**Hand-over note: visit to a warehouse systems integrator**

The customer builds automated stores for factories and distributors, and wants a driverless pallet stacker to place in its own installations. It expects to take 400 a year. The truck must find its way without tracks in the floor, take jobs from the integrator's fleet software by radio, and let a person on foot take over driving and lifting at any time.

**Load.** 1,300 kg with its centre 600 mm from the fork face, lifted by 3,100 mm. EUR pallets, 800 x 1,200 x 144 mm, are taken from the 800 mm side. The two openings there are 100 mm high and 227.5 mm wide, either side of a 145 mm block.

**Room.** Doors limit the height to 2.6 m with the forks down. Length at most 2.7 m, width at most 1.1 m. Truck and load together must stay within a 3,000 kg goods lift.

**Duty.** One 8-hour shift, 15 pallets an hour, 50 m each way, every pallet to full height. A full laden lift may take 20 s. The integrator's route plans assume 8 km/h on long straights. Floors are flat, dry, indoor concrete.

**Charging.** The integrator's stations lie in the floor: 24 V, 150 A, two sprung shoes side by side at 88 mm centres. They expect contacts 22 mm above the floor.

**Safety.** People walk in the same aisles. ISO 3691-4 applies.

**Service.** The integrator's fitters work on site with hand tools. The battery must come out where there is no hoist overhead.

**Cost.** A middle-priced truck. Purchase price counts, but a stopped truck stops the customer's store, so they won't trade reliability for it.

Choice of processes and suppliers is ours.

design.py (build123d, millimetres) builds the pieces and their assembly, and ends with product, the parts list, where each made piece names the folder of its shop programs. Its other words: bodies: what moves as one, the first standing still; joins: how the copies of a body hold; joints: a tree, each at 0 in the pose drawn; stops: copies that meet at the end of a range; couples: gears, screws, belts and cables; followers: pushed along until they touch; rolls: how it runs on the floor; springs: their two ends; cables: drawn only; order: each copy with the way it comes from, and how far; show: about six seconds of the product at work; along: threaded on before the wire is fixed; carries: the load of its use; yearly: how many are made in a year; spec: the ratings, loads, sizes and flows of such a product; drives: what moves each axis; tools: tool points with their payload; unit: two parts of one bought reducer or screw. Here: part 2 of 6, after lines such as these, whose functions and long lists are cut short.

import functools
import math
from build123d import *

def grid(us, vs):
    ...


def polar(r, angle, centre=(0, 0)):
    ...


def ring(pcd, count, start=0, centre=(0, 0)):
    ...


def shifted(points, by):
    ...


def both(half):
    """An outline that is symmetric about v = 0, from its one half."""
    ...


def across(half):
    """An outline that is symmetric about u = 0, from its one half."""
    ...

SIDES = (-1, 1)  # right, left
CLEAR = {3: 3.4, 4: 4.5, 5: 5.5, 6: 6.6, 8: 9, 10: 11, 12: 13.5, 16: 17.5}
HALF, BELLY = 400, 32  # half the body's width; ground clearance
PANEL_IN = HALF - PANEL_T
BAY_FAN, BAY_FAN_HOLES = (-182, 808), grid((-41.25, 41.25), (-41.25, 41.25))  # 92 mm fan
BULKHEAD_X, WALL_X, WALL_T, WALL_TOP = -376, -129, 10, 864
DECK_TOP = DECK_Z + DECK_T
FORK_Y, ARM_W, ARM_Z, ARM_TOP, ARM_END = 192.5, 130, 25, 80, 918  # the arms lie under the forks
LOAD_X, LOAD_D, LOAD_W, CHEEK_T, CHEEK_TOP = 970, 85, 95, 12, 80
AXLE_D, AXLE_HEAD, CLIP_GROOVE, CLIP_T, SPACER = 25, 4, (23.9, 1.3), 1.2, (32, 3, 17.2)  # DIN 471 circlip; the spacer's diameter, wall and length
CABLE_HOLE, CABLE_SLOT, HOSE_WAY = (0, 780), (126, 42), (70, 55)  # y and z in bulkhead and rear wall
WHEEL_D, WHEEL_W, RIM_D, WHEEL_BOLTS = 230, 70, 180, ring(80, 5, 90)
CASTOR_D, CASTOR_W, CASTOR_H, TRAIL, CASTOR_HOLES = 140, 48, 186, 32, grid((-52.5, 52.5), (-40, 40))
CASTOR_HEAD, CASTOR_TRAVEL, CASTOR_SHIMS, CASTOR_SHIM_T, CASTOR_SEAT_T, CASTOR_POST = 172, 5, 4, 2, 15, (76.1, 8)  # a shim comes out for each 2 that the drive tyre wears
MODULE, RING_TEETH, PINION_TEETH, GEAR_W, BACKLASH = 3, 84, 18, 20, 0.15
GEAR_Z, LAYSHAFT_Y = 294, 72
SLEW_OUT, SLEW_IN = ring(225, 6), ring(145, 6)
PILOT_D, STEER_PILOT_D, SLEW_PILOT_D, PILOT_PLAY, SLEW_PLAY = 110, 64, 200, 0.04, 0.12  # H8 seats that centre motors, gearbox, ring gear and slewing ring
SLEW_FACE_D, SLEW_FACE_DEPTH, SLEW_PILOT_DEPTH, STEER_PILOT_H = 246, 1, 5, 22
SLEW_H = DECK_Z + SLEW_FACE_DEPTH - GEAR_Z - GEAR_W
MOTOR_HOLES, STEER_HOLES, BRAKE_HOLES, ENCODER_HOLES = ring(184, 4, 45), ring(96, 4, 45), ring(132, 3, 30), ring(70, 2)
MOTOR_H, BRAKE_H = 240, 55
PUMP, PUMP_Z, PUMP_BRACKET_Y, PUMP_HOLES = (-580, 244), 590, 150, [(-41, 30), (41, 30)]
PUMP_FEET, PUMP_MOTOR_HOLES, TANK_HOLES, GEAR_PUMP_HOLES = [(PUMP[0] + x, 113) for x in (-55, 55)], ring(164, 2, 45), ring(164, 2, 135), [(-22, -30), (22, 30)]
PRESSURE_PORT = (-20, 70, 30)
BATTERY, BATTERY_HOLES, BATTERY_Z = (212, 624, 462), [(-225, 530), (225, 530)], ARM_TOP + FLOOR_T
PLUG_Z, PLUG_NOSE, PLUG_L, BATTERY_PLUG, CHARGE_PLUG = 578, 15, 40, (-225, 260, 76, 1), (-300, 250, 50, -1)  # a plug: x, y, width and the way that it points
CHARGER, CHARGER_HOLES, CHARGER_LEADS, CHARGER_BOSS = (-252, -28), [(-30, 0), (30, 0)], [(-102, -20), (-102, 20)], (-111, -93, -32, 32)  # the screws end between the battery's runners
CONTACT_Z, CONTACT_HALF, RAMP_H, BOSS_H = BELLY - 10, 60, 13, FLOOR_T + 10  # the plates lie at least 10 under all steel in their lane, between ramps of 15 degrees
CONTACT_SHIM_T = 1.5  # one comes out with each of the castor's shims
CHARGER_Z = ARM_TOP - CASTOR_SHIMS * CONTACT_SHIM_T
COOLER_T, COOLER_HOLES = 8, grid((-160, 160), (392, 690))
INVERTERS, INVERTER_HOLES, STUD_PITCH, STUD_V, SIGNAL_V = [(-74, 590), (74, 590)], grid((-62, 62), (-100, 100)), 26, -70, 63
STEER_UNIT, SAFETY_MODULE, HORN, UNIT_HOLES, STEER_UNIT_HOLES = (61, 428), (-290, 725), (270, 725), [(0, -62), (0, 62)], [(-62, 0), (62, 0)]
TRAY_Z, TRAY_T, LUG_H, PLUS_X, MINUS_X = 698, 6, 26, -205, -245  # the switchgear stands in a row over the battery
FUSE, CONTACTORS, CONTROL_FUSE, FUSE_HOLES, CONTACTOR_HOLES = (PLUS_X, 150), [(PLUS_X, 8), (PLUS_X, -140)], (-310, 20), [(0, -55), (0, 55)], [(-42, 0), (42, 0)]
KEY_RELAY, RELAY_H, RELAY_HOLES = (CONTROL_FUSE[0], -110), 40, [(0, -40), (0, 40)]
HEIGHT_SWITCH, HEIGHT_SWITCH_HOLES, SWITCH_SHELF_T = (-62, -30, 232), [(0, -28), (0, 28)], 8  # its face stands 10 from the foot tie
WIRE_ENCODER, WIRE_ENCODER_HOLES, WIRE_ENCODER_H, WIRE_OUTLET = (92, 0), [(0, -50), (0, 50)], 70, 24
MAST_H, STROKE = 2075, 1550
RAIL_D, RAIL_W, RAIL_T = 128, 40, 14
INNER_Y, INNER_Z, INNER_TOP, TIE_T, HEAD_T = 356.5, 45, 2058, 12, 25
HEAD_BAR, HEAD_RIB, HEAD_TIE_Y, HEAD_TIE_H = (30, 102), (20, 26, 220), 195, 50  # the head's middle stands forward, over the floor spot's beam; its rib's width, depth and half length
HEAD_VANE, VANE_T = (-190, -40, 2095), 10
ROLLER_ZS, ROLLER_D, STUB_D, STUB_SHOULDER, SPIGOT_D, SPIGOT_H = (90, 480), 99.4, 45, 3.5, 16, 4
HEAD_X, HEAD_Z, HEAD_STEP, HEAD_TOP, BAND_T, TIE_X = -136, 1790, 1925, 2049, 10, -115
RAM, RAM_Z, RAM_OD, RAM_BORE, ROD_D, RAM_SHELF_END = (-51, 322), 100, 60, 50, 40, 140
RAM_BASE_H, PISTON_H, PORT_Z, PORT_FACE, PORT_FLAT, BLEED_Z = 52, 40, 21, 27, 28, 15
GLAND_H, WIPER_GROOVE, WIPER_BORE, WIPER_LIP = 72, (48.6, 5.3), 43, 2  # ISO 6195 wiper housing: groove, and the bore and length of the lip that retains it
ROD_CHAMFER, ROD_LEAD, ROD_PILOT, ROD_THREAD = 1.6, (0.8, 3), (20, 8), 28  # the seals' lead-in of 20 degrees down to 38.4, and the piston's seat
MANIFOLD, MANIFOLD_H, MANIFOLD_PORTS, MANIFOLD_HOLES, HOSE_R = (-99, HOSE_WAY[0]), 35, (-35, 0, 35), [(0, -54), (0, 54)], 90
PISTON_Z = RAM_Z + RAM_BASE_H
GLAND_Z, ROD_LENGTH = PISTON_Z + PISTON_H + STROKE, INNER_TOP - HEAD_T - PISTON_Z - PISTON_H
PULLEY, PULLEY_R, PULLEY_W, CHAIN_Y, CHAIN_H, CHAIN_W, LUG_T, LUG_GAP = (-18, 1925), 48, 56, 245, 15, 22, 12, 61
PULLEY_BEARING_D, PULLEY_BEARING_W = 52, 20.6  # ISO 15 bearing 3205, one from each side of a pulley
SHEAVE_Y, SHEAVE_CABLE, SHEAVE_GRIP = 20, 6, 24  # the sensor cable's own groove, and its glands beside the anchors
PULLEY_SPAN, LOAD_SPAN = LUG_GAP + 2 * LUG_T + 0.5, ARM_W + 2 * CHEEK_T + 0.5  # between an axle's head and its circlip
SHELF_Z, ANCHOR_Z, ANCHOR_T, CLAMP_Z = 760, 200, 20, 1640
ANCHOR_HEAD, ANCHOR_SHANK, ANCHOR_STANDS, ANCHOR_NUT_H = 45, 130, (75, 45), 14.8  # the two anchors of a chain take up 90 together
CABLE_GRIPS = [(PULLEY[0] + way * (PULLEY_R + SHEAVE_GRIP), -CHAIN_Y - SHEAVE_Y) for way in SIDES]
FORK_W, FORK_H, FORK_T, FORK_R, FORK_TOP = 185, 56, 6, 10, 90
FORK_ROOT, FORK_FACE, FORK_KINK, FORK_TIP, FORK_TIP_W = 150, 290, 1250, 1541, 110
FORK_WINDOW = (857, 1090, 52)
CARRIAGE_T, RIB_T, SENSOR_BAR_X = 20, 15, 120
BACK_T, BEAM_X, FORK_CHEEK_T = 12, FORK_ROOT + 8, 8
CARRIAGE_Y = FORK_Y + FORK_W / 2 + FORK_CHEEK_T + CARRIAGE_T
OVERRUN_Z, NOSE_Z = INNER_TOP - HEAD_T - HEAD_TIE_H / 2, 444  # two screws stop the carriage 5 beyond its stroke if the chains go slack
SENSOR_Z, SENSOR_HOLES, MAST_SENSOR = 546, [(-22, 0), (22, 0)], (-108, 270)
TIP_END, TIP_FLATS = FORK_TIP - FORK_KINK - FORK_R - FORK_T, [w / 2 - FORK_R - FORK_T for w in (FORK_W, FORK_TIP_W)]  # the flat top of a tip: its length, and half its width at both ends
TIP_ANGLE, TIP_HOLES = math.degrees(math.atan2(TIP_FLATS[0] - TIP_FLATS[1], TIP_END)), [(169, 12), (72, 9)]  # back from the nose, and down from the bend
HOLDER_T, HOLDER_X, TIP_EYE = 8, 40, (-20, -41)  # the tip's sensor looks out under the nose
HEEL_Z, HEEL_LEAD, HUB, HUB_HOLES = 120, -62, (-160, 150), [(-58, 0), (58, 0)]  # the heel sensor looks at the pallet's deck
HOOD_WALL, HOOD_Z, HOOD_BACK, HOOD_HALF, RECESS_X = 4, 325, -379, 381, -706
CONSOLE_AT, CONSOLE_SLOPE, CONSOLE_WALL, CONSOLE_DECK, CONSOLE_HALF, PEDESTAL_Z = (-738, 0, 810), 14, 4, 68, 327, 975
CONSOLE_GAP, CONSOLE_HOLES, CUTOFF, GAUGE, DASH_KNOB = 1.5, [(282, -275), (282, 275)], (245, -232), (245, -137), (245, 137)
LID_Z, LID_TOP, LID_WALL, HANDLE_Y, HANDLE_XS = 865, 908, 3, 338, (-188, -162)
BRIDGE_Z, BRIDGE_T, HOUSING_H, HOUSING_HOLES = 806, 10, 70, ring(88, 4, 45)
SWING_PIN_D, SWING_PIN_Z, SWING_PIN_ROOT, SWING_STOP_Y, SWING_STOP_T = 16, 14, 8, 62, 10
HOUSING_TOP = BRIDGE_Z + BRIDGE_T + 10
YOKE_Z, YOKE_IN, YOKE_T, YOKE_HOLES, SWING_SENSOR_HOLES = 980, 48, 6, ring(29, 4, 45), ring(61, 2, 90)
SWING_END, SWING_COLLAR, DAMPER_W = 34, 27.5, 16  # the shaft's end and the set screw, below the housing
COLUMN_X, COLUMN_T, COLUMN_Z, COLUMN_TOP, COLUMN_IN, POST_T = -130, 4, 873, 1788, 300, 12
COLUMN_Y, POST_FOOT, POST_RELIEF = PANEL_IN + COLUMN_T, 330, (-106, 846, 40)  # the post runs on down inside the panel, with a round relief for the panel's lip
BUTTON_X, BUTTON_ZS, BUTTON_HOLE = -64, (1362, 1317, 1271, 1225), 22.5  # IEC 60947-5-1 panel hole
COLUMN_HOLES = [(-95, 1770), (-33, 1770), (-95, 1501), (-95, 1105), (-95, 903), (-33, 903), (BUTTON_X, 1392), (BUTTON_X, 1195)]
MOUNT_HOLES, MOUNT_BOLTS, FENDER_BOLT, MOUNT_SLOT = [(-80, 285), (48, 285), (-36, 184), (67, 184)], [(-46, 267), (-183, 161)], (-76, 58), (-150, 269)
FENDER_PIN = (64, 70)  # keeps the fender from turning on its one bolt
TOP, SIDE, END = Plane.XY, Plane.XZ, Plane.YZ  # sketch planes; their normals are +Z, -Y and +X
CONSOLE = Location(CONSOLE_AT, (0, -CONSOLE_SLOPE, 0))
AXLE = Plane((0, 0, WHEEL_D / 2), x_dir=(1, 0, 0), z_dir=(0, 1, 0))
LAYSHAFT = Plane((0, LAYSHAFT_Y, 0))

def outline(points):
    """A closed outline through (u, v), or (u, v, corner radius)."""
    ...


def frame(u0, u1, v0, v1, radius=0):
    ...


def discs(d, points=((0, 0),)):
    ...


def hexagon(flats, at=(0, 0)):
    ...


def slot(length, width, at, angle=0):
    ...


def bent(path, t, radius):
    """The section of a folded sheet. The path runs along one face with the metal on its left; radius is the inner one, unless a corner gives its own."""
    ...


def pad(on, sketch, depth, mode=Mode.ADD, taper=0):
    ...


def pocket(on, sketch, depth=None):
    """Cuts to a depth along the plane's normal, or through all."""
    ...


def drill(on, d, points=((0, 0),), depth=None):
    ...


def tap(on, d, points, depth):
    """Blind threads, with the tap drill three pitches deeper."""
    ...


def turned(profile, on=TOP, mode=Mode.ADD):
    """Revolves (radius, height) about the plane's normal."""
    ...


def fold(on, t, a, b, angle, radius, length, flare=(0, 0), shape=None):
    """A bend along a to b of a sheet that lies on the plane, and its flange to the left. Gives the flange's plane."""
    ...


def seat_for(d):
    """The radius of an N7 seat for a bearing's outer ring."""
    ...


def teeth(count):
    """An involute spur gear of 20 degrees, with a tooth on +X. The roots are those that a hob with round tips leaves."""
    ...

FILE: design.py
def make_hood_bracket():
    """Its sloping leg lies under the floor of the hood's pocket."""
    floor = Plane(CONSOLE).offset(-HOOD_WALL)
    tip = floor.from_local_coords((CONSOLE_HOLES[0][0] - 25, 0))
    knee = tip.Z + (BULKHEAD_X - tip.X) * math.tan(math.radians(CONSOLE_SLOPE))
    with BuildPart() as part:
        pad(SIDE.offset(-20), bent([(BULKHEAD_X, WALL_TOP - 60), (BULKHEAD_X, knee), (tip.X, tip.Z)], 6, 8), 40)
        drill(floor, 6, [(CONSOLE_HOLES[0][0], 0)], -6)
    return part.part


def make_lid_bracket():
    with BuildPart() as part:
        top = LID_TOP - LID_WALL
        pad(SIDE.offset(-17), bent([(WALL_X - 8, WALL_TOP), (WALL_X - 8, top), (HANDLE_XS[0] - 14, top)], 6, 8), 34)
        drill(TOP, 6, [(x, 0) for x in HANDLE_XS])
    return part.part


def make_lid_ledge():
    """Sets the lid brackets off the rear wall, clear of the lid's rim."""
    with BuildPart() as part:
        pad(TOP, frame(-20, 0, -365, 365), 6)
    return part.part


def make_support_arm():
    with BuildPart() as part:
        pad(END, frame(-ARM_W / 2, ARM_W / 2, 0, ARM_TOP - ARM_Z), ARM_END - BULKHEAD_X - WALL_T)
    return part.part


def make_wheel_cheek():
    with BuildPart() as part:
        axle = LOAD_D / 2
        pad(SIDE, outline([(-150, ARM_Z - axle), (-60, ARM_Z - axle, 30), (-22, 12 - axle, 20), (22, 12 - axle, 20), (50, 24 - axle, 30), (105, 24 - axle, 20), (138, 38 - axle), (138, CHEEK_TOP - axle, 8), (-150, CHEEK_TOP - axle)]), CHEEK_T)
        drill(SIDE, AXLE_D)
    return part.part


def make_ram_shelf():
    """Carries the rams. Its tongue reaches under the mast, ties the support arms together and shortens their overhang."""
    with BuildPart() as part:
        back, tongue = WALL_X + WALL_T, FORK_Y + ARM_W / 2 - 11.5
        pad(TOP, outline(both([(back, 0), (back, PANEL_IN), (0, PANEL_IN), (0, INNER_Y + 8), (-14, INNER_Y + 8, 4), (-14, tongue, 20), (RAM_SHELF_END, tongue, 15), (RAM_SHELF_END, 0)])), RAM_Z - ARM_TOP)
        drill(TOP, 20.4, [(RAM[0], side * RAM[1]) for side in SIDES])
        pocket(TOP, slot(66, 28, (-64, HOSE_WAY[0])))
        drill(TOP, 6, shifted(WIRE_ENCODER_HOLES, WIRE_ENCODER))
    return part.part


def make_anchor_shelf():
    with BuildPart() as part:
        back, run, half = WALL_X + WALL_T, PULLEY[0] - PULLEY_R, CHAIN_Y + 42
        pad(TOP, outline(both([(back, 0), (back, half), (run + 24, half, 12), (run + 24, CHAIN_Y - 30, 12), (back + 40, CHAIN_Y - 90, 40), (back + 40, 0)])), ANCHOR_T)
        drill(TOP, CLEAR[16], [(run, side * CHAIN_Y) for side in SIDES])
        drill(TOP, CLEAR[6], shifted(MANIFOLD_HOLES, MANIFOLD))
        drill(TOP, 12, CABLE_GRIPS[:1])  # M12 x 1.5
    return part.part


def make_switch_shelf():
    with BuildPart() as part:
        pad(TOP, frame(WALL_X + WALL_T - HEIGHT_SWITCH[0], 28, -40, 40), -SWITCH_SHELF_T)
        drill(TOP, 5, HEIGHT_SWITCH_HOLES)
    return part.part


# Mast


def rail(length):
    """A rolled mast channel with its back on y = 0, open toward +Y."""
    with BuildPart() as part:
        pad(TOP, frame(0, RAIL_D, 0, RAIL_W), length)
        pocket(TOP, frame(RAIL_T, RAIL_D - RAIL_T, RAIL_T, RAIL_W + 1))
    return part.part


def make_outer_rail_left():
    return rail(MAST_H - BELLY)


def make_outer_rail_right():
    with BuildPart() as part:
        add(rail(MAST_H - BELLY))
        drill(SIDE, 8, [(x, z - BELLY) for x, z in MOUNT_HOLES if x > 0])
        drill(SIDE, 10.5, [(FENDER_PIN[0], FENDER_PIN[1] - BELLY)], -8)
    return part.part


def make_mast_head():
    with BuildPart() as part:
        corner = HEAD_X + 45
        pad(TOP.offset(HEAD_Z), bent([(0, HALF), (HEAD_X, HALF), (HEAD_X, -HALF), (0, -HALF)], BAND_T, 35), MAST_H - HEAD_Z)
        pocket(SIDE, frame(HEAD_X - 20, corner, HEAD_Z - 20, HEAD_STEP))
        pocket(SIDE, outline([(HEAD_X - 20, HEAD_TOP), (-70, HEAD_TOP, 6), (-56, MAST_H, 22), (-20, MAST_H), (-20, MAST_H + 20), (HEAD_X - 20, MAST_H + 20)]))
        pocket(SIDE, frame(-47, -18, 2031, 2062, 6))  # crane eyes
        pocket(END, outline(across([(200, 1985, 20), (265, HEAD_TOP + 1)])))
    return part.part


def make_mast_tie():
    with BuildPart() as part:
        inner = HALF - BAND_T
        pad(TOP, bent([(-55, inner), (TIE_X, inner), (TIE_X, -inner), (-55, -inner)], BAND_T, 15), HEAD_STEP + 15 - HEAD_Z)
    return part.part


def make_column_post():
    """Welded behind the rail, and on down to side panel and rear wall, where it tapers out; the column is screwed to it."""
    wall, (x, z, r) = WALL_X + WALL_T, POST_RELIEF
    with BuildPart() as part:
        pad(SIDE, outline([(0, POST_FOOT), (0, COLUMN_TOP), (-110, COLUMN_TOP), (-110, z), (wall, z), (wall, POST_FOOT + 190), (-20, POST_FOOT)]), POST_T)
        pocket(SIDE, slot(4 * r, 2 * r, (x - r, z)))
        pocket(SIDE, frame(BUTTON_X - 19, BUTTON_X + 19, BUTTON_ZS[-1] - 19, BUTTON_ZS[0] + 19, 15))
        drill(SIDE, 8, COLUMN_HOLES)
    return part.part


def make_ram_clamp():
    with BuildPart() as part:
        pad(TOP, outline([(-42, PANEL_IN - POST_T - RAM[1]), (-42, -40, 25), (18, -40), (18, PANEL_IN - POST_T - RAM[1])]), 10)
        drill(TOP, RAM_OD + 1)
    return part.part


def make_cable_guide():
    with BuildPart() as part:
        pad(END, frame(-298, -136, 820, HEAD_Z + 40), TIE_X - WALL_X - WALL_T)
        for z0, z1 in ((905, 1042), (1092, 1354), (1404, 1700)):
            pocket(END, frame(-277, -171, z0, z1, 16))
    return part.part


def make_inner_rail():
    with BuildPart() as part:
        add(rail(INNER_TOP - INNER_Z))
        drill(SIDE, SPIGOT_D, [(RAIL_D / 2, z - INNER_Z) for z in ROLLER_ZS], -SPIGOT_H - 0.5)  # blind, so that the track inside stays smooth
    return part.part


def make_inner_foot_tie():
    with BuildPart() as part:
        pad(END, frame(-INNER_Y + 6, INNER_Y - 6, RAM_Z + 20, RAM_Z + 220, 6), TIE_T)
        drill(END, 5, shifted(SENSOR_HOLES, MAST_SENSOR))
    return part.part


def make_inner_head_tie():
    """Ties one end of the head to its rail. Its lower edge passes 3 over the chain, and keeps it on its pulley."""
    with BuildPart() as part:
        pad(END, frame(HEAD_TIE_Y, INNER_Y - 6, 0, HEAD_TIE_H), TIE_T)
        drill(END, 12, [(CARRIAGE_Y - CARRIAGE_T / 2, HEAD_TIE_H / 2)])
    return part.part


def make_inner_head():
    """Its ends lie on the rams, behind the rails; its middle is cranked forward between them."""
    back, front = HEAD_BAR
    with BuildPart() as part:
        pad(TOP, outline(both([(front, 0), (front, HEAD_RIB[2] + 25, 15), (0, 285, 20), (0, INNER_Y - 3), (-76, INNER_Y - 3, 15), (-76, HEAD_TIE_Y - 5, 20), (back, 145, 20), (back, 0)])), HEAD_T)
        drill(TOP, CLEAR[16], [(RAM[0], side * RAM[1]) for side in SIDES])
    return part.part


def make_inner_head_rib():
    width, deep, half = HEAD_RIB
    with BuildPart() as part:
        pad(END, outline(across([(half, 0), (half, -8), (half - 50, -deep)])), width)
    return part.part


def make_head_vane():
    y0, y1, top = HEAD_VANE
    with BuildPart() as part:
        pad(END, outline([(y0, INNER_TOP), (y1, INNER_TOP), (y1, top, 4), (y0, top, 4)]), VANE_T)
        drill(END, CLEAR[8], [(y0 + y, top - 15) for y in (15, 40)])
    return part.part


def make_pulley_lug():
    with BuildPart() as part:
        top, back = INNER_TOP - HEAD_T - PULLEY[1], -TIE_T - PULLEY[0]
        pad(SIDE, outline([(-32, -30, 22), (26, -30, 22), (26, top - 62), (back, top - 52), (back, top), (-52, top), (-32, 30, 40)]), LUG_T)
        drill(SIDE, AXLE_D)
    return part.part


def make_chain_pulley():
    """Ribs part the chain from the sensor cable, which lies on the same pitch circle; the pulley fits either way round."""
    rim, chain, sheave, w = PULLEY_R + 6, PULLEY_R - CHAIN_H / 2, PULLEY_R - SHEAVE_CABLE / 2, PULLEY_W / 2
    groove = [(rim, SHEAVE_Y + 4), (sheave, SHEAVE_Y + 4), (sheave, SHEAVE_Y - 4), (rim, SHEAVE_Y - 4)]
    seat, shoulder = seat_for(PULLEY_BEARING_D), w - PULLEY_BEARING_W
    half = [(23, shoulder), (seat, shoulder), (seat, w - 0.5), (PULLEY_BEARING_D / 2 + 0.5, w), (rim - 1, w), (rim, w - 1), *groove, (rim, CHAIN_W / 2), (chain, CHAIN_W / 2)]
    with BuildPart() as part:
        turned(both(half))
    return part.part


def axle(span, plate):
    """A headed pin through two plates of this span: tight in the first, with a circlip beyond the second; z = 0 under the head."""
    r, tight, (groove, wide), end = AXLE_D / 2 - 0.01, AXLE_D / 2 + 0.02, CLIP_GROOVE, -span - 4.5
    clip = [(r, -span - wide), (groove / 2, -span - wide), (groove / 2, -span), (r, -span)]
    with BuildPart() as part:
        turned([(0, end), (r - 1, end), (r, end + 1), *clip, (r, -plate - 1), (tight, -plate), (tight, 0), (16, 0), (16, AXLE_HEAD - 1), (15, AXLE_HEAD), (0, AXLE_HEAD)])
    return part.part


def make_pulley_axle():
    return axle(PULLEY_SPAN, LUG_T)


def make_load_axle():
    return axle(LOAD_SPAN, CHEEK_T)


def make_circlip():
    with BuildPart() as part:
        pad(TOP, discs(28.4, [(-0.7, 0)]) + discs(5, [(14, -3.5), (14, 3.5)]), -CLIP_T)
        drill(TOP, CLIP_GROOVE[0])
        drill(TOP, 2, [(14.3, -3.5), (14.3, 3.5)])
        pocket(TOP, frame(0, 20, -1.2, 1.2))
    return part.part


def make_wheel_spacer():
    d, wall, length = SPACER
    return washer(d - 2 * wall, d, length)


def make_roller_stub():
    """z = 0 on the plate. The spigot locates it, and a fillet weld round the shoulder holds it."""
    r, s, top = (STUB_D + 0.04) / 2, SPIGOT_D / 2 - 0.05, 23
    with BuildPart() as part:
        turned([(0, -SPIGOT_H), (s - 0.5, -SPIGOT_H), (s, 0.5 - SPIGOT_H), (s, 0), (28, 0), (28, STUB_SHOULDER), (r, STUB_SHOULDER), (r, top - 1), (r - 1, top), (0, top)])
    return part.part


def make_guide_roller_hub():
    """Inner ring of a combined mast roller, with the nose that guides sideways on the web."""
    with BuildPart() as part:
        turned([(STUB_D / 2, 0), (32, 0), (32, 9), (35, 9), (35, 13), (32, 13), (32, 22), (14, 22), (12, 23.5), (0, 23.5), (0, 20), (STUB_D / 2, 20)])
    return part.part


def make_guide_roller():
    r = ROLLER_D / 2
    with BuildPart() as part:
        turned([(32.05, 0), (r - 0.5, 0), (r, 0.5), (r, 21.5), (r - 0.5, 22), (32.05, 22), (32.05, 13.05), (35.05, 13.05), (35.05, 8.95), (32.05, 8.95)])
    return part.part


def make_chain_anchor():
    with BuildPart() as part:
        pad(TOP, frame(-12, 12, -12, 12, 3), ANCHOR_HEAD)
        pad(TOP, discs(16), -ANCHOR_SHANK)
        for y in (-5, 5):
            pocket(TOP.offset(20), frame(-13, 13, y - 2.2, y + 2.2), 26)
        pad(SIDE.offset(-12), discs(6, [(0, 34)]), 24)
    return part.part


# Rams: single-acting plungers. Oil stands on both sides of the piston and lifts on the 40 rod


def make_ram_base():
    r, s, top = RAM_OD / 2, RAM_BORE / 2 - 0.2, RAM_BASE_H
    with BuildPart() as part:
        turned([(0, -15), (9, -15), (10, -14), (10, 0), (r - 1, 0), (r, 1), (r, top - 10), (s, top - 10), (s, top - 1), (s - 1, top), (0, top)])
        turned([(0, PORT_Z - 9), (5, PORT_Z - 6), (5, top), (0, top)], mode=Mode.SUBTRACT)
        tap(TOP.offset(-15), 10, [(0, 0)], 16)
        pocket(END, frame(PORT_FACE, r + 1, PORT_Z - PORT_FLAT / 2, PORT_Z + PORT_FLAT / 2))  # flat for the valve's seal
        port = Plane((0, PORT_FACE, PORT_Z), z_dir=(0, -1, 0))
        drill(port, 16, depth=13)  # ISO 9974 port M16 x 1.5
        drill(port, 14.5, depth=18)
        drill(port, 10, depth=PORT_FACE + 10)
    return part.part


def make_ram_tube():
    with BuildPart() as part:
        pad(TOP, discs(RAM_OD), GLAND_Z - PISTON_Z)
        drill(TOP, RAM_BORE)
    return part.part


def make_ram_sleeve():
    """Welded on the tube's mouth; the gland screws into its M56 x 1.5."""
    r, s = RAM_BORE / 2, RAM_OD / 2 + 0.1
    with BuildPart() as part:
        turned([(s, 0), (33.5, 0), (34, 0.5), (34, 79.5), (33.5, 80), (28, 80), (28, 48), (28.5, 48), (28.5, 42), (r + 1, 42), (r, 40), (r, 10), (s, 10)])
        drill(SIDE, 8, [(0, BLEED_Z)], -35)  # M8 x 1 for the bleed plug
    return part.part


def make_ram_gland():
    r, b, mouth, groove, lip = RAM_BORE / 2 - 0.04, ROD_D / 2 + 0.04, WIPER_BORE / 2, WIPER_GROOVE[0] / 2, GLAND_H - WIPER_LIP
    o_ring, seal = [(r, 8), (22.6, 8), (22.6, 12), (r, 12)], [(b, 53), (24, 53), (24, 46), (b, 46)]
    wiper = [(mouth, GLAND_H), (mouth, lip), (groove, lip), (groove, lip - WIPER_GROOVE[1]), (b, lip - WIPER_GROOVE[1])]
    with BuildPart() as part:
        turned([(b, 2), (b + 1, 0), (r - 0.5, 0), (r, 0.5), *o_ring, (r, 30), (26.5, 30), (28, 31.5), (28, 55), (26.5, 55), (26.5, 60), (33, 60), (33, GLAND_H - 1), (32, GLAND_H), *wiper, *seal])
        drill(TOP.offset(GLAND_H), 4.5, ring(57, 2), -6)  # for a pin spanner
    return part.part


def make_rod_wiper():
    """Its heel lies in the groove, and its lip stands out of the gland."""
    r, (d, width) = ROD_D / 2, WIPER_GROOVE
    heel, top = width - 0.2, width + WIPER_LIP + 1
    with BuildPart() as part:
        turned([(r + 0.6, 0), (d / 2, 0), (d / 2, heel), (WIPER_BORE / 2 - 0.2, heel), (r + 0.4, top), (r - 0.4, top), (r + 0.6, heel - 2)])
    return part.part


def make_ram_piston():
    """Centres in the rod and screws into it with thread lock; guides it, and stops it at both ends."""
    r, top, pilot, neck = RAM_BORE / 2 - 0.2, PISTON_H, ROD_PILOT[0] / 2 - 0.015, PISTON_H + ROD_PILOT[1]
    groove = [(r, 8), (23.5, 8), (23.5, 18), (r, 18)]
    stud = [(pilot, top), (pilot, neck - 1.5), (pilot - 0.5, neck - 1), (6.5, neck - 1), (6.5, neck + 4), (8, neck + 4), (8, neck + 23), (6.5, neck + 24.5), (0, neck + 24.5)]
    with BuildPart() as part:
        turned([(0, 0), (12, 0), (14, 2), (r - 1, 2), (r, 3), *groove, (r, 21), (23, 23), (23, top), *stud])
        drill(TOP, 8, depth=32)  # the oil's way through the piston
        drill(SIDE, 6, [(0, 27)])
    return part.part


def make_ram_rod():
    """Both ends are ground square; the gland's seals slide on over the taper at the top."""
    r, (step, lead), (pilot, deep) = ROD_D / 2, ROD_LEAD, ROD_PILOT
    top = [(r, ROD_LENGTH - lead), (r - step, ROD_LENGTH - ROD_CHAMFER + step), (r - ROD_CHAMFER, ROD_LENGTH)]
    with BuildPart() as part:
        turned([(0, deep + 0.3 * (pilot - 0.5)), (pilot / 2 - 0.25, deep), (pilot / 2, deep), (pilot / 2, 0.5), (pilot / 2 + 0.5, 0), (r - ROD_CHAMFER, 0), (r, ROD_CHAMFER), *top, (0, ROD_LENGTH)])
        tap(TOP.offset(deep), 16, [(0, 0)], ROD_THREAD)
        tap(TOP.offset(ROD_LENGTH), 16, [(0, 0)], -ROD_THREAD)
    return part.part


def washer(bore, d, t):
    with BuildPart() as part:
        pad(TOP, discs(d), t)
        drill(TOP, bore)
    return part.part


def make_guide_ring():
    with BuildPart() as part:
        add(washer(47, RAM_BORE - 0.04, 9.7))
        pocket(TOP, frame(0, RAM_BORE, -1, 1))
    return part.part


def o_ring(bore, cord):
    with BuildPart() as part:
        Torus((bore + cord) / 2, cord / 2)
    return part.part


def make_bleed_plug():
    with BuildPart() as part:
        pad(TOP, discs(8), -8)
        socket(0, 4, 4)
    return part.part


def make_burst_valve():
    with BuildPart() as part:
        pad(TOP, discs(16), -11)
        pad(TOP, hexagon(22), 22)
        pad(TOP, discs(16), 42)
        drill(TOP, 8)
    return part.part


def make_hose_manifold():
    """Hangs under the anchor shelf, with its three ports downward."""
    with BuildPart() as part:
        pad(TOP, frame(-17, 17, -63, 63, 3), -MANIFOLD_H)
        pad(TOP, discs(16, grid((0,), MANIFOLD_PORTS)), -MANIFOLD_H - 20)
        drill(TOP.offset(-14), 8, grid((0,), MANIFOLD_PORTS), -MANIFOLD_H - 10)
        drill(SIDE.offset(-42), 10, [(0, -18)], 84)
        drill(TOP, 6, MANIFOLD_HOLES, -14)
    return part.part


def make_cable_gland():
    with BuildPart() as part:
        turned([(0, -8), (6, -8), (6, 5.5), (8.35, 5.5), (8.35, 16), (6, 22), (0, 22)])
        pad(TOP, hexagon(15), 3.5)
        drill(TOP, SHEAVE_CABLE)
    return part.part


# Carriage


def make_fork():
    flat, leg, top = FORK_W / 2 - FORK_R - FORK_T, FORK_H - FORK_R - FORK_T, TOP.offset(-FORK_T)
    with BuildPart() as part:
        pad(top, frame(0, FORK_KINK - FORK_ROOT, -flat, flat), FORK_T)
        fold(top, FORK_T, (0, flat), (FORK_KINK - FORK_ROOT, flat), -90, FORK_R, leg)
        fold(top, FORK_T, (FORK_KINK - FORK_ROOT, -flat), (0, -flat), -90, FORK_R, leg)
        pocket(TOP, frame(FORK_WINDOW[0] - FORK_ROOT, FORK_WINDOW[1] - FORK_ROOT, -FORK_WINDOW[2], FORK_WINDOW[2], 12))
    return part.part


def make_fork_tip():
    """Butt-welded to the fork through top, bends and legs, and ground flush; its legs are cut long to meet the fork's."""
    (flat, tip), end, leg, nose, top = TIP_FLATS, TIP_END, FORK_H - FORK_R - FORK_T, 13, TOP.offset(-FORK_T)
    span, meet = math.hypot(end, flat - tip), FORK_R * (flat - tip) / end
    with BuildPart() as part:
        pad(top, outline(both([(0, flat), (end, tip)])), FORK_T)
        left = fold(top, FORK_T, (0, flat), (end, tip), -90, FORK_R, leg, shape=lambda span: [(span, nose), (span - 180, leg), (-meet, leg), (-meet, 1.5)])
        right = fold(top, FORK_T, (end, -tip), (0, -flat), -90, FORK_R, leg, shape=lambda span: [(span + meet, 1.5), (span + meet, leg), (180, leg), (0, nose)])
        fold(top, FORK_T, (end, tip - 2), (end, 2 - tip), -90, FORK_R, nose)
        drill(left, CLEAR[8], [(span - u, v) for u, v in TIP_HOLES], FORK_T)
        drill(right, CLEAR[8], TIP_HOLES, FORK_T)
    return part.part

def tip_leg():
    """The inner face of a tip's right leg, from the nose backward and from the bend downward; its normal points out of the fork."""
    back, out = Vector(polar(1, 180 + TIP_ANGLE)), Vector(polar(1, TIP_ANGLE - 90))
    return Plane(Vector(TIP_END, -TIP_FLATS[1], -FORK_R - FORK_T) + out * FORK_R, back, out)


def make_tip_holder():
    """Screwed inside the tip's right leg; its tab stands square to the fork, and takes the sensor."""
    leg, low = tip_leg(), 1 - FORK_H
    front = leg.from_local_coords((TIP_HOLES[1][0] - 14, 0))
    knee = front.Y - (front.X - HOLDER_X) * math.tan(math.radians(TIP_ANGLE))
    with BuildPart() as part:
        pad(TOP.offset(low), bent([(HOLDER_X, TIP_EYE[0] + 22), (HOLDER_X, knee), (front.X, front.Y)], HOLDER_T, 10), -low - FORK_R - FORK_T)
        pocket(leg, outline([(40, 18), (180, FORK_H - FORK_R - FORK_T - 1), (180, 60), (40, 60)]), -HOLDER_T - 1)
        drill(leg, 8, TIP_HOLES, -HOLDER_T)
        drill(END, 12, [TIP_EYE])  # M12 x 1
    return part.part


def make_tip_sensor():
    """It looks along -Z; z = 0 on its collar."""
    with BuildPart() as part:
        turned([(0, -30), (5.5, -30), (6, -29.5), (6, 0), (5, 0), (5, 24), (0, 24)])
        pad(TOP, hexagon(17), 5)
    return part.part


def make_sensor_hub():
    with BuildPart() as part:
        add(cased_unit(98, 32, 18, HUB_HOLES, 6, 5))
        pad(SIDE.offset(-15), discs(12, grid((-33, -11, 11, 33), (9,))), -8)  # M8 sockets
    return part.part


def make_fork_rib():
    """Doubles a leg of the fork from inside, below its bend."""
    deep = FORK_H - FORK_R - FORK_T
    with BuildPart() as part:
        pad(SIDE, outline([(0, 0), (0, deep), (480, deep), (650, 15), (650, 0)]), RIB_T)
    return part.part


def make_fork_cheek():
    """Welded on a fork's leg, and between the carriage's back and beam, so that the fork hangs by its legs and ribs."""
    low, back, beam = FORK_TOP - FORK_H, FORK_FACE - BACK_T, BEAM_X + BACK_T
    with BuildPart() as part:
        pad(SIDE, outline([(FORK_ROOT, low), (FORK_FACE, low), (FORK_FACE, FORK_TOP), (back, FORK_TOP), (back, ANCHOR_Z + 80), (back - 15, ANCHOR_Z + 80), (back - 75, ANCHOR_Z), (beam, ANCHOR_Z), (beam, FORK_TOP), (FORK_ROOT, FORK_TOP)]), FORK_CHEEK_T)
    return part.part


def make_carriage_side():
    with BuildPart() as part:
        pad(SIDE, outline([(16, 55, 15), (110, FORK_TOP - FORK_H, 30), (FORK_FACE, FORK_TOP - FORK_H), (FORK_FACE, 402, 10), (245, 450, 10), (124, 450, 6), (124, 525, 8), (16, 525, 15), (16, NOSE_Z, 2), (3, NOSE_Z), (3, NOSE_Z - 30), (16, NOSE_Z - 50)]), CARRIAGE_T)
        drill(SIDE, SPIGOT_D, [(RAIL_D / 2, z) for z in ROLLER_ZS])
    return part.part


def carriage_plate(height, t):
    with BuildPart() as part:
        pad(END, frame(CARRIAGE_T - CARRIAGE_Y, CARRIAGE_Y - CARRIAGE_T, 0, height), t)
    return part.part


def make_carriage_back():
    with BuildPart() as part:
        add(carriage_plate(305, BACK_T))
        pocket(END, slot(70, 26, (0, HEEL_Z - FORK_TOP)))  # for the heel sensor's beam and screws
    return part.part


def make_fork_beam():
    with BuildPart() as part:
        add(carriage_plate(ANCHOR_Z - FORK_TOP, BACK_T))
        drill(END, 5, shifted(shifted(SENSOR_HOLES, (0, HEEL_Z)) + shifted(HUB_HOLES, HUB), (0, -FORK_TOP)))
        drill(END, 20, [(HEEL_LEAD, HEEL_Z - FORK_TOP)])
    return part.part


def make_anchor_plate():
    with BuildPart() as part:
        run, half = PULLEY[0] + PULLEY_R, CARRIAGE_Y - CARRIAGE_T
        pad(TOP, outline(both([(90, 0), (90, CHAIN_Y - 100, 40), (run - 20, CHAIN_Y - 30, 15), (run - 20, half), (FORK_ROOT + 45, half), (FORK_ROOT + 45, 0)])), ANCHOR_T)
        drill(TOP, CLEAR[16], [(run, side * CHAIN_Y) for side in SIDES])
        drill(TOP, 12, CABLE_GRIPS[1:])  # M12 x 1.5
    return part.part


def make_sensor_bar():
    with BuildPart() as part:
        half = CARRIAGE_Y - CARRIAGE_T
        pad(END, outline(across([(half, 440), (half, 515), (70, 515, 15), (40, SENSOR_Z + 20, 10)])), 12)
        drill(END, 5, shifted(SENSOR_HOLES, (0, SENSOR_Z)))
    return part.part


def make_pallet_sensor():
    with BuildPart() as part:
        pad(END.offset(-30), outline([(-24, 0), (24, 0), (24, 18, 4), (14, 29, 4), (-24, 29, 3)]), 60)
        drill(TOP, CLEAR[5], SENSOR_HOLES)
        drill(TOP.offset(10), 10, SENSOR_HOLES, 20)
    return part.part


def make_load_wheel():
    r, w = LOAD_D / 2, LOAD_W / 2
    with BuildPart() as part:
        turned(both([(r, w, 4), (seat_for(52), w), (seat_for(52), w - 15), (23, w - 15)]))
    return part.part


def bearing_inner(bore, d, w):
    return washer(bore, bore + 0.32 * (d - bore), w)


def bearing_outer(bore, d, w):
    return washer(bore + 0.32 * (d - bore) + 0.1, d, w)


# Drive unit. The gearbox's case and input shaft have their origin on the floor under the steering axis.


def make_drive_tyre():
    with BuildPart() as part:
        turned(both([(RIM_D / 2 + 0.02, WHEEL_W / 2, 0.8), (WHEEL_D / 2, WHEEL_W / 2 - 2, 6)]))
    return part.part


def make_drive_rim():
    """The tread is cast onto its bare, primed seat."""
    r, w = RIM_D / 2, WHEEL_W / 2
    with BuildPart() as part:
        turned([(25, 12), (r - 12, 12), (r - 9, -w), (r - 1, -w), (r, 1 - w), (r, w), (r + 2, w), (r + 2, w + 1.5), (r + 1.5, w + 2), (r - 9, w + 2), (r - 12, 24), (25.5, 24), (25, 23.5)])
        drill(TOP, CLEAR[10], WHEEL_BOLTS)
    return part.part


def output_shaft(play):
    return [(0, 14 - play), (24.98 + play, 14 - play), (24.98 + play, 24), (52, 24), (52, 38), (22.5 + play, 38), (22.5 + play, 48 - 3 * play), (62 + 9 * play, 48 - 3 * play), (62 + 9 * play, 58 + 3 * play), (20 + play, 58 + 3 * play), (20 + play, 100 + play), (0, 100 + play)]


def layshaft(play):
    return [(0, 152 - 9 * play), (13 + 9 * play, 152 - 9 * play), (13 + 9 * play, 178), (13 + play, 178), (13 + play, 252 - play), (54.8 + 9 * play, 252 - play), (54.8 + 9 * play, 276 + play), (10 + play, 276 + play), (10 + play, 284 + play), (0, 284 + play)]


def input_shaft(play):
    return [(0, 244 - play), (8 + play, 244 - play), (8 + play, 252 - play), (17 + 9 * play, 252 - play), (17 + 9 * play, 276 + play), (12.5 + play, 276 + play), (12.5 + play, 330), (0, 330)]


def spigot(d, height, play=PILOT_PLAY):
    """The profile of a pilot for a seat of this size, with its lead-in."""
    r, lead = (d - play) / 2, math.copysign(1, height)
    return [(0, 0), (r, 0), (r, height - lead), (r - 1, height), (0, height)]


def make_gearbox_case():
    with BuildPart() as part:
        pad(AXLE.offset(38.5), discs(150), 69.5)
        pad(AXLE.offset(38.5), frame(-48, 48, WHEEL_D / 2 - 245, 0), 69.5)
        pad(TOP.offset(238), discs(180), GEAR_Z - 238)
        pad(TOP.offset(238), discs(122, [(0, LAYSHAFT_Y)]), GEAR_Z - 5 - 238)  # swings 5 under the steering pinion
        turned(spigot(PILOT_D, GEAR_W + 9), TOP.offset(GEAR_Z))  # centres ring gear and slewing ring
        for profile, on in ((output_shaft(0.1), AXLE), (layshaft(0.1), LAYSHAFT), (input_shaft(0.1), TOP)):
            turned(profile, on, Mode.SUBTRACT)
        drill(TOP.offset(GEAR_Z), 10, SLEW_IN, -17)
    return part.part


def make_gearbox_output():
    """Wheel flange, shaft and crown wheel."""
    with BuildPart() as part:
        turned(output_shaft(0))
        drill(TOP.offset(24), 10, WHEEL_BOLTS, 14)
    return part.part


def make_gearbox_layshaft():
    """Helical wheel and bevel pinion."""
    with BuildPart() as part:
        turned(layshaft(0))
    return part.part


def make_gearbox_input():
    with BuildPart() as part:
        turned(input_shaft(0))
        pad(TOP.offset(330), frame(-7, 7, -7, 7, 2), 24)  # splined end
    return part.part


def make_ring_gear():
    with BuildPart() as part:
        pad(TOP, teeth(RING_TEETH), GEAR_W)
        drill(TOP, PILOT_D)
        drill(TOP, CLEAR[10], SLEW_IN)
    return part.part


def make_steering_pinion():
    with BuildPart() as part:
        pad(TOP, teeth(PINION_TEETH), GEAR_W)
        drill(TOP, 20)
        pocket(TOP, frame(0, 12.8, -3, 3))  # DIN 6885 keyway
    return part.part


def make_slewing_ring_inner():
    with BuildPart() as part:
        turned([(PILOT_D / 2, 0), (90, 0), (90, 14), (94, 18), (90, 22), (90, 32), (PILOT_D / 2, 32)])
        drill(TOP, CLEAR[10], SLEW_IN)
        drill(TOP.offset(20), 18, SLEW_IN, 12)
    return part.part


def make_slewing_ring_outer():
    with BuildPart() as part:
        turned(spigot(SLEW_PILOT_D, SLEW_PILOT_DEPTH - SLEW_FACE_DEPTH - 0.5, SLEW_PLAY), TOP.offset(SLEW_H))
        pad(TOP.offset(4), discs(SLEW_FACE_D - 2), SLEW_H - 4)
        turned([(0, 0), (90.1, 0), (90.1, 14), (94.1, 18), (90.1, 22), (90.1, 50), (0, 50)], mode=Mode.SUBTRACT)
        drill(TOP, 10, SLEW_OUT)
    return part.part


def make_traction_motor():
    """Housing and stator, with z = 0 on the drive plate."""
    with BuildPart() as part:
        turned([(12.6, -8), *spigot(PILOT_D, -8)[3:0:-1], (102, 0), (102, 12), (78, 12), (78, 40), (80, 42), (80, MOTOR_H - 32), (78, MOTOR_H - 30), (78, MOTOR_H), (12.6, MOTOR_H), (12.6, 205), (50.5, 205), (50.5, 45), (12.6, 45)])
        pad(TOP.offset(40), frame(-40, 44, 66, 102, 5), 70)  # terminal box
        drill(TOP, CLEAR[8], MOTOR_HOLES, 12)
        drill(TOP.offset(MOTOR_H), 6, BRAKE_HOLES, -16)
    return part.part


def make_traction_rotor():
    top = MOTOR_H + BRAKE_H + 20
    with BuildPart() as part:
        turned([(0, 330 - DECK_TOP), (12.5, 330 - DECK_TOP), (12.5, 45.1), (50, 45.1), (50, 204.9), (12.5, 204.9), (12.5, MOTOR_H), (10, MOTOR_H), (10, top), (0, top)])
        pocket(TOP.offset(330 - DECK_TOP), frame(-7.05, 7.05, -7.05, 7.05, 2), 26)  # a greased sliding spline
    return part.part


def make_brake():
    with BuildPart() as part:
        turned([(10.1, 0), (74, 0), (74, 8), (58, 8), (58, 16), (74, 16), (74, BRAKE_H - 3), (71, BRAKE_H), (10.1, BRAKE_H)])
        pad(TOP, discs(11, BRAKE_HOLES), 20)
        drill(TOP, CLEAR[6], BRAKE_HOLES)
        drill(TOP.offset(BRAKE_H - 7), 11.5, BRAKE_HOLES, 7)
        drill(TOP.offset(BRAKE_H), 4, ENCODER_HOLES, -12)
    return part.part


def make_speed_encoder():
    with BuildPart() as part:
        turned([(10.1, 0), (41, 0), (41, 4), (29, 4), (29, 32, 3), (0, 32), (0, 22), (10.1, 22)])
        drill(TOP, CLEAR[4], ENCODER_HOLES)
    return part.part


def make_steering_motor():
    """Planetary reducer, motor and two-channel absolute encoder in one housing."""
    with BuildPart() as part:
        pad(TOP, frame(-43, 43, -43, 43, 9), 12)
        turned([(0, 20), (10.1, 20), (10.1, -STEER_PILOT_H), *spigot(STEER_PILOT_D, -STEER_PILOT_H)[3:0:-1], (38, 0), (38, 95), (40, 95), (40, 215), (30, 215), (30, 245, 4), (0, 245)])
        drill(TOP, 20.2, depth=20)
        drill(TOP, CLEAR[8], STEER_HOLES, 12)
    return part.part


def make_steering_output():
    low = GEAR_Z - DECK_TOP
    with BuildPart() as part:
        turned([(0, low + 0.5), (10, low + 0.5), (10, low + GEAR_W), (14, low + GEAR_W), (14, -STEER_PILOT_H - 0.1), (10, -STEER_PILOT_H - 0.1), (10, 19.9), (0, 19.9)])
        pad(TOP.offset(low + 2), frame(0, 12.5, -2.98, 2.98), GEAR_W - 4)  # its key, DIN 6885 6 h9
        drill(TOP.offset(low), 6, depth=18)
    return part.part


def castor_plunger(play, travel=0):
    """The castor's square stem with its collar; with play and travel, its room in the spring housing."""
    pad(TOP.offset(CASTOR_HEAD), frame(-16 - play, 16 + play, -16 - play, 16 + play, 4), 70, Mode.SUBTRACT if play else Mode.ADD)
    pad(TOP.offset(CASTOR_HEAD + 70), discs(50 + 2 * play), 8 + travel, Mode.SUBTRACT if play else Mode.ADD)


def make_castor_plate():
    """The disc springs in its housing give way at 4.5 kN, so that the braked drive wheel takes the rest of the axle's weight"""
    with BuildPart() as part:
        pad(TOP.offset(CASTOR_H), frame(-68, 68, -55, 55, 10), -8)
        turned([(0, CASTOR_H), (29, CASTOR_H), (29, CASTOR_H + 118), (27, CASTOR_H + 120), (0, CASTOR_H + 120)])
        castor_plunger(0.1, CASTOR_TRAVEL)
        drill(TOP, CLEAR[10], CASTOR_HOLES)
    return part.part


def make_castor_stem():
    with BuildPart() as part:
        turned([(0, CASTOR_HEAD), (22, CASTOR_HEAD), (22, CASTOR_HEAD - 12), (32, CASTOR_HEAD - 12), (32, CASTOR_HEAD - 18), (0, CASTOR_HEAD - 18)])
        castor_plunger(0)
    return part.part


def make_castor_fork():
    centre, top = (TRAIL, CASTOR_D / 2), CASTOR_HEAD
    with BuildPart() as part:
        turned([(22.1, top - 0.1), (44, top - 0.1), (44, top - 24), (32.1, top - 24), (32.1, top - 11.9), (22.1, top - 11.9)])
        for y in (-CASTOR_W / 2 - 7, CASTOR_W / 2 + 1):
            pad(SIDE.offset(y), outline([(-28, top - 22), (TRAIL - 14, centre[1] - 18, 12), (TRAIL + 22, centre[1] - 18, 12), (28, top - 22)]), 6)
        pad(SIDE.offset(-CASTOR_W / 2 - 7), discs(20, [centre]), CASTOR_W + 14)
    return part.part


def make_castor_wheel():
    r, w = CASTOR_D / 2, CASTOR_W / 2
    with BuildPart() as part:
        turned([(10.05, -w), (28, -w), (32, 8 - w), (48, 8 - w), (52, -w), (r, -w, 8), (r, w, 8), (52, w), (48, w - 8), (32, w - 8), (28, w), (10.05, w)])
    return part.part


# Hydraulic power pack and power electrics, bought


def make_valve_block():
    with BuildPart() as part:
        pad(TOP, frame(-70, 70, PUMP_BRACKET_Y + 10 - PUMP[1], 70, 4), 60)
        pad(END.offset(70), discs(36, [(25, 30)]), 48)  # lowering valve
        pad(END.offset(-70), discs(22, [(-30, 30), (30, 30)]), -30)  # relief and check valves
        pad(SIDE, discs(18, [(0, 30)]), PUMP[1] - HOSE_WAY[0])  # G3/8 port and its swivel elbow
        pad(TOP.offset(41), discs(22, [(0, HOSE_WAY[0] - PUMP[1])]), -41)
        drill(SIDE.offset(-PRESSURE_PORT[1]), 14, [PRESSURE_PORT[::2]], 14)  # ISO 9974 port M14 x 1.5
        drill(SIDE.offset(PUMP[1] - PUMP_BRACKET_Y - 10), 10, PUMP_HOLES, -20)
        drill(TOP.offset(60), 6, PUMP_MOTOR_HOLES, -14)
        drill(TOP, CLEAR[6], TANK_HOLES)
        drill(TOP, 8, GEAR_PUMP_HOLES, 18)
    return part.part


def make_pressure_sensor():
    with BuildPart() as part:
        turned([(0, -12), (7, -12), (7, 0), (9, 0), (9, 36, 2), (0, 36)])
        pad(TOP, hexagon(19), 9)
    return part.part


def make_pump_motor():
    with BuildPart() as part:
        turned([(0, 60), (66, 60), (66, 76), (62, 78), (62, 195), (64, 197), (64, 218, 8), (0, 218)])
        pad(TOP.offset(150), frame(-30, 30, -85, -55, 4), 45)  # terminal box
        pad(TOP.offset(60), slot(184, 20, (0, 0), 45), 10)
        drill(TOP, CLEAR[6], PUMP_MOTOR_HOLES)
    return part.part


def make_gear_pump():
    with BuildPart() as part:
        pad(TOP, frame(-34, 34, -42, 42, 18), -85)
        pad(TOP.offset(-85), discs(16), -95)
        pad(TOP.offset(-180), discs(58), -20)  # suction filter, 30 under the oil at full lift
        drill(TOP, CLEAR[8], GEAR_PUMP_HOLES, -85)
    return part.part


def make_oil_tank():
    with BuildPart() as part:
        pad(TOP, frame(-118, 100, -82, 86, 25), -208)
        pocket(TOP.offset(-4), frame(-114, 96, -78, 82, 21), -200)
        drill(TOP, 112, depth=-4)
        pad(TOP, discs(26, [(-85, 58)]), 14)  # filler and breather
        pad(TOP, discs(16, TANK_HOLES), -18)
        drill(TOP, 6, TANK_HOLES, -13)
    return part.part


def make_battery():
    """In a steel trough of the DIN 43535 size 2 PzS. It slides out sideways on two runners, and hangs by the pockets in its ends."""
    depth, width, height = BATTERY
    with BuildPart() as part:
        pad(TOP.offset(10), frame(0, depth, -width / 2, width / 2, 6), height - 10)
        for x in (35, depth - 35):
            pad(END.offset(x - 15), outline(across([(width / 2 - 30, 0), (width / 2 - 6, 10)])), 30)
        pocket(TOP.offset(height), frame(8, depth - 8, 20 - width / 2, width / 2 - 20, 4), -12)
        pad(TOP.offset(height - 12), frame(40, 170, -240, -90, 6), 24)  # management and fuse
        for side in SIDES:
            pocket(SIDE.offset(side * width / 2), slot(80, 36, (depth / 2, height - 60)), -side * 30)
        for x, y, w, way in (BATTERY_PLUG, CHARGE_PLUG):
            mouth = Plane((x - WALL_X + depth, y, PLUG_Z - BATTERY_Z), x_dir=(-1, 0, 0), z_dir=(0, 1, 0))
            pad(mouth, frame(-w / 2, w / 2, BATTERY_Z + height - 12 - PLUG_Z, 22), -way * 40)
            pocket(mouth, plug_nose(w), -way * PLUG_NOSE)
        drill(END.offset(depth), 10, shifted(BATTERY_HOLES, (0, -BATTERY_Z)), -18)
    return part.part


def plug_nose(width):
    return frame(4 - width / 2, width / 2 - 4, -14, 14, 3)


def battery_plug(width):
    with BuildPart() as part:
        pad(TOP, frame(-width / 2, width / 2, -18, 18, 5), PLUG_L)
        pad(TOP, plug_nose(width + 0.06), 1 - PLUG_NOSE)
    return part.part


def make_battery_plug():
    """Its bow handle reaches round the leads to the door's hand hole."""
    half, reach = BATTERY_PLUG[2] / 2, PANEL_IN - 5 - BATTERY_PLUG[1]
    with BuildPart() as part:
        add(battery_plug(2 * half))
        pad(SIDE.offset(2), frame(-half, half, 10, reach, 10) - frame(6 - half, half - 6, 20, reach - 12, 5), 10)
    return part.part


def make_charge_plug():
    return battery_plug(CHARGE_PLUG[2])


def make_charging_contacts():
    """An insulating block with two inlaid copper plates. Its ramps press the station's sprung shoes down, and its leads are moulded into a boss that passes the floor."""
    end, face = -CHARGER_BOSS[0], CONTACT_Z - CHARGER_Z
    with BuildPart() as part:
        pad(SIDE.offset(-70), outline(across([(end, 0), (end, face + RAMP_H), (CONTACT_HALF + 2, face)])), 140)
        pocket(END, frame(-18, 18, face - 5, face + RAMP_H, 3))  # parts the poles
        for v in (-44, 44):
            pocket(TOP.offset(face), frame(-CONTACT_HALF - 1, CONTACT_HALF + 1, v - 23, v + 23, 5) - frame(-CONTACT_HALF, CONTACT_HALF, v - 22, v + 22, 4), 1)
        pad(TOP, frame(*CHARGER_BOSS, 6), BOSS_H)
        drill(TOP, CLEAR[8], CHARGER_HOLES)
        drill(TOP.offset(-24), 15, CHARGER_HOLES, -30)
    return part.part


def make_contact_shim():
    with BuildPart() as part:
        pad(TOP, frame(-85, 85, -65, 65, 6), CONTACT_SHIM_T)
        drill(TOP, CLEAR[8], CHARGER_HOLES)
    return part.part


def make_cooling_plate():
    with BuildPart() as part:
        pad(END, frame(-172, 172, DECK_TOP + 5, 703, 10), COOLER_T)
        drill(END, CLEAR[8], COOLER_HOLES)
        drill(END, 6, [p for c in INVERTERS for p in shifted(INVERTER_HOLES, c)] + shifted(STEER_UNIT_HOLES, STEER_UNIT))
    return part.part


def cased_unit(width, height, depth, holes, flange, d, fins=0):
    """A unit on a base flange, with z out of the plate that carries it."""
    us, vs = max(abs(u) for u, v in holes) + 9, max(abs(v) for u, v in holes) + 9
    with BuildPart() as part:
        pad(TOP, frame(-max(us, width / 2), max(us, width / 2), -max(vs, height / 2), max(vs, height / 2), 4), flange)
        pad(TOP.offset(flange), frame(1 - width / 2, width / 2 - 1, 1 - height / 2, height / 2 - 1, 5), depth - flange)
        for k in range(fins):
            u = (k - (fins - 1) / 2) * 12
            pocket(TOP.offset(depth), frame(u - 3, u + 3, -height / 2, height / 2), -8)
        drill(TOP, CLEAR[d], holes)
    return part.part


def make_inverter():
    with BuildPart() as part:
        add(cased_unit(144, 176, 56, INVERTER_HOLES, 9, 6))
        pad(TOP.offset(56), discs(16, [(STUD_PITCH * (k - 2), STUD_V) for k in range(5)]), 20)
        pad(TOP.offset(56), frame(-32, 32, SIGNAL_V - 14, SIGNAL_V + 14, 3), 12)  # keyed signal plug
    return part.part


def make_steering_controller():
    return cased_unit(104, 90, 48, STEER_UNIT_HOLES, 6, 6)


def make_contactor():
    with BuildPart() as part:
        add(cased_unit(64, 80, 50, CONTACTOR_HOLES, 6, 6))
        pad(TOP.offset(LUG_H - 3), frame(-12, 12, -60, 60, 3), 6)  # terminals
    return part.part


def make_safety_module():
    with BuildPart() as part:
        add(cased_unit(104, 102, 50, UNIT_HOLES, 6, 6))
        for u, v in grid((-36, -12, 12, 36), (-30, 0, 30)):
            pad(TOP.offset(50), frame(u - 10, u + 10, v - 7, v + 7), 10)  # keyed terminal plugs
    return part.part


def make_horn():
    with BuildPart() as part:
        pad(TOP, frame(-12, 12, -72, 72, 8), 6)
        turned([(0, 6), (22, 6), (26, 22), (45, 26), (45, 36, 3), (30, 40), (0, 40)])
        drill(TOP, CLEAR[6], UNIT_HOLES)
    return part.part


def make_main_fuse():
    with BuildPart() as part:
        add(cased_unit(34, 90, 16, FUSE_HOLES, 6, 6))
        pad(TOP.offset(16), discs(12, [(0, -30), (0, 30)]), 20)
    return part.part


def make_control_fuse():
    return cased_unit(34, 90, 20, FUSE_HOLES, 6, 6)


def make_key_relay():
    return cased_unit(40, 60, RELAY_H, RELAY_HOLES, 6, 6)


def make_height_switch():
    """Its face at +X sees the inner mast's foot tie while the forks are under 300."""
    with BuildPart() as part:
        add(cased_unit(56, 40, 40, HEIGHT_SWITCH_HOLES, 6, 5))
        pad(END.offset(27), discs(34, [(0, 20)]), 13)
        pad(END.offset(-27), discs(12, [(0, 20)]), -12)  # M12 plug
    return part.part


def make_bay_fan():
    with BuildPart() as part:
        pad(TOP, frame(-46, 46, -46, 46, 5), 25)
        drill(TOP, 88)
        pad(TOP.offset(2), discs(34), 21)
        for k in range(7):
            pad(TOP.offset(10), outline([polar(15, 360 * k / 7), polar(45, 360 * k / 7 + 5), polar(45, 360 * k / 7 + 30), polar(15, 360 * k / 7 + 35)]), 2)
        for d in (26, 46, 66, 90):  # wire guard
            pad(TOP.offset(23), discs(d) - discs(d - 4), 2)
        pad(TOP.offset(23), frame(-45, 45, -1, 1) + frame(-1, 1, -45, 45), 2)
        drill(TOP, CLEAR[4], BAY_FAN_HOLES)
    return part.part


def make_wire_encoder():
    """Stands on the ram shelf; its wire hangs on the carriage, so that it reads the forks' true height."""
    with BuildPart() as part:
        add(cased_unit(80, 80, WIRE_ENCODER_H, WIRE_ENCODER_HOLES, 6, 6))
        pad(TOP, discs(12, [(WIRE_OUTLET, 0)]), WIRE_ENCODER_H + 10)
    return part.part


# Tiller. Foot, lever and shells have their origin on the tilt pin; side is -1 toward the operator and 1 toward the forks.


def make_tiller_housing():
    seat = seat_for(52)
    with BuildPart() as part:
        turned([(seat, -HOUSING_H + 0.5), (26.5, -HOUSING_H), (34.5, -HOUSING_H), (35, 0.5 - HOUSING_H), (35, -10), (54, -10), (54, -0.5), (53.5, 0), (26.5, 0), (seat, -0.5), (seat, -15), (23, -15), (23, 15 - HOUSING_H), (seat, 15 - HOUSING_H)])
        drill(TOP, CLEAR[8], HOUSING_HOLES)
        tap(TOP.offset(-HOUSING_H), 4, SWING_SENSOR_HOLES, 10)
    return part.part


def make_tiller_shaft():
    """Hollow for the tiller's cable; z = 0 on the upper bearing. Its seats are k6, and its lock nut is a KM5, M25 x 1.5."""
    top, end = YOKE_Z - HOUSING_TOP, -HOUSING_H
    with BuildPart() as part:
        turned([(6.5, end - SWING_END), (10.5, end - SWING_END), (11, end - SWING_END + 0.5), (11, end - 9), (12.5, end - 7.5), (12.5, end), (11.3, end), (11.3, end + 3), (12.505, end + 3), (12.505, 0), (16, 0), (16, 3), (22, 3), (22, top - 0.5), (21.5, top), (6.5, top)])
        tap(TOP.offset(top), 6, YOKE_HOLES, -14)
        drill(END.offset(-22), SWING_PIN_D, [(0, SWING_PIN_Z)], 22 - SWING_PIN_ROOT)
    return part.part
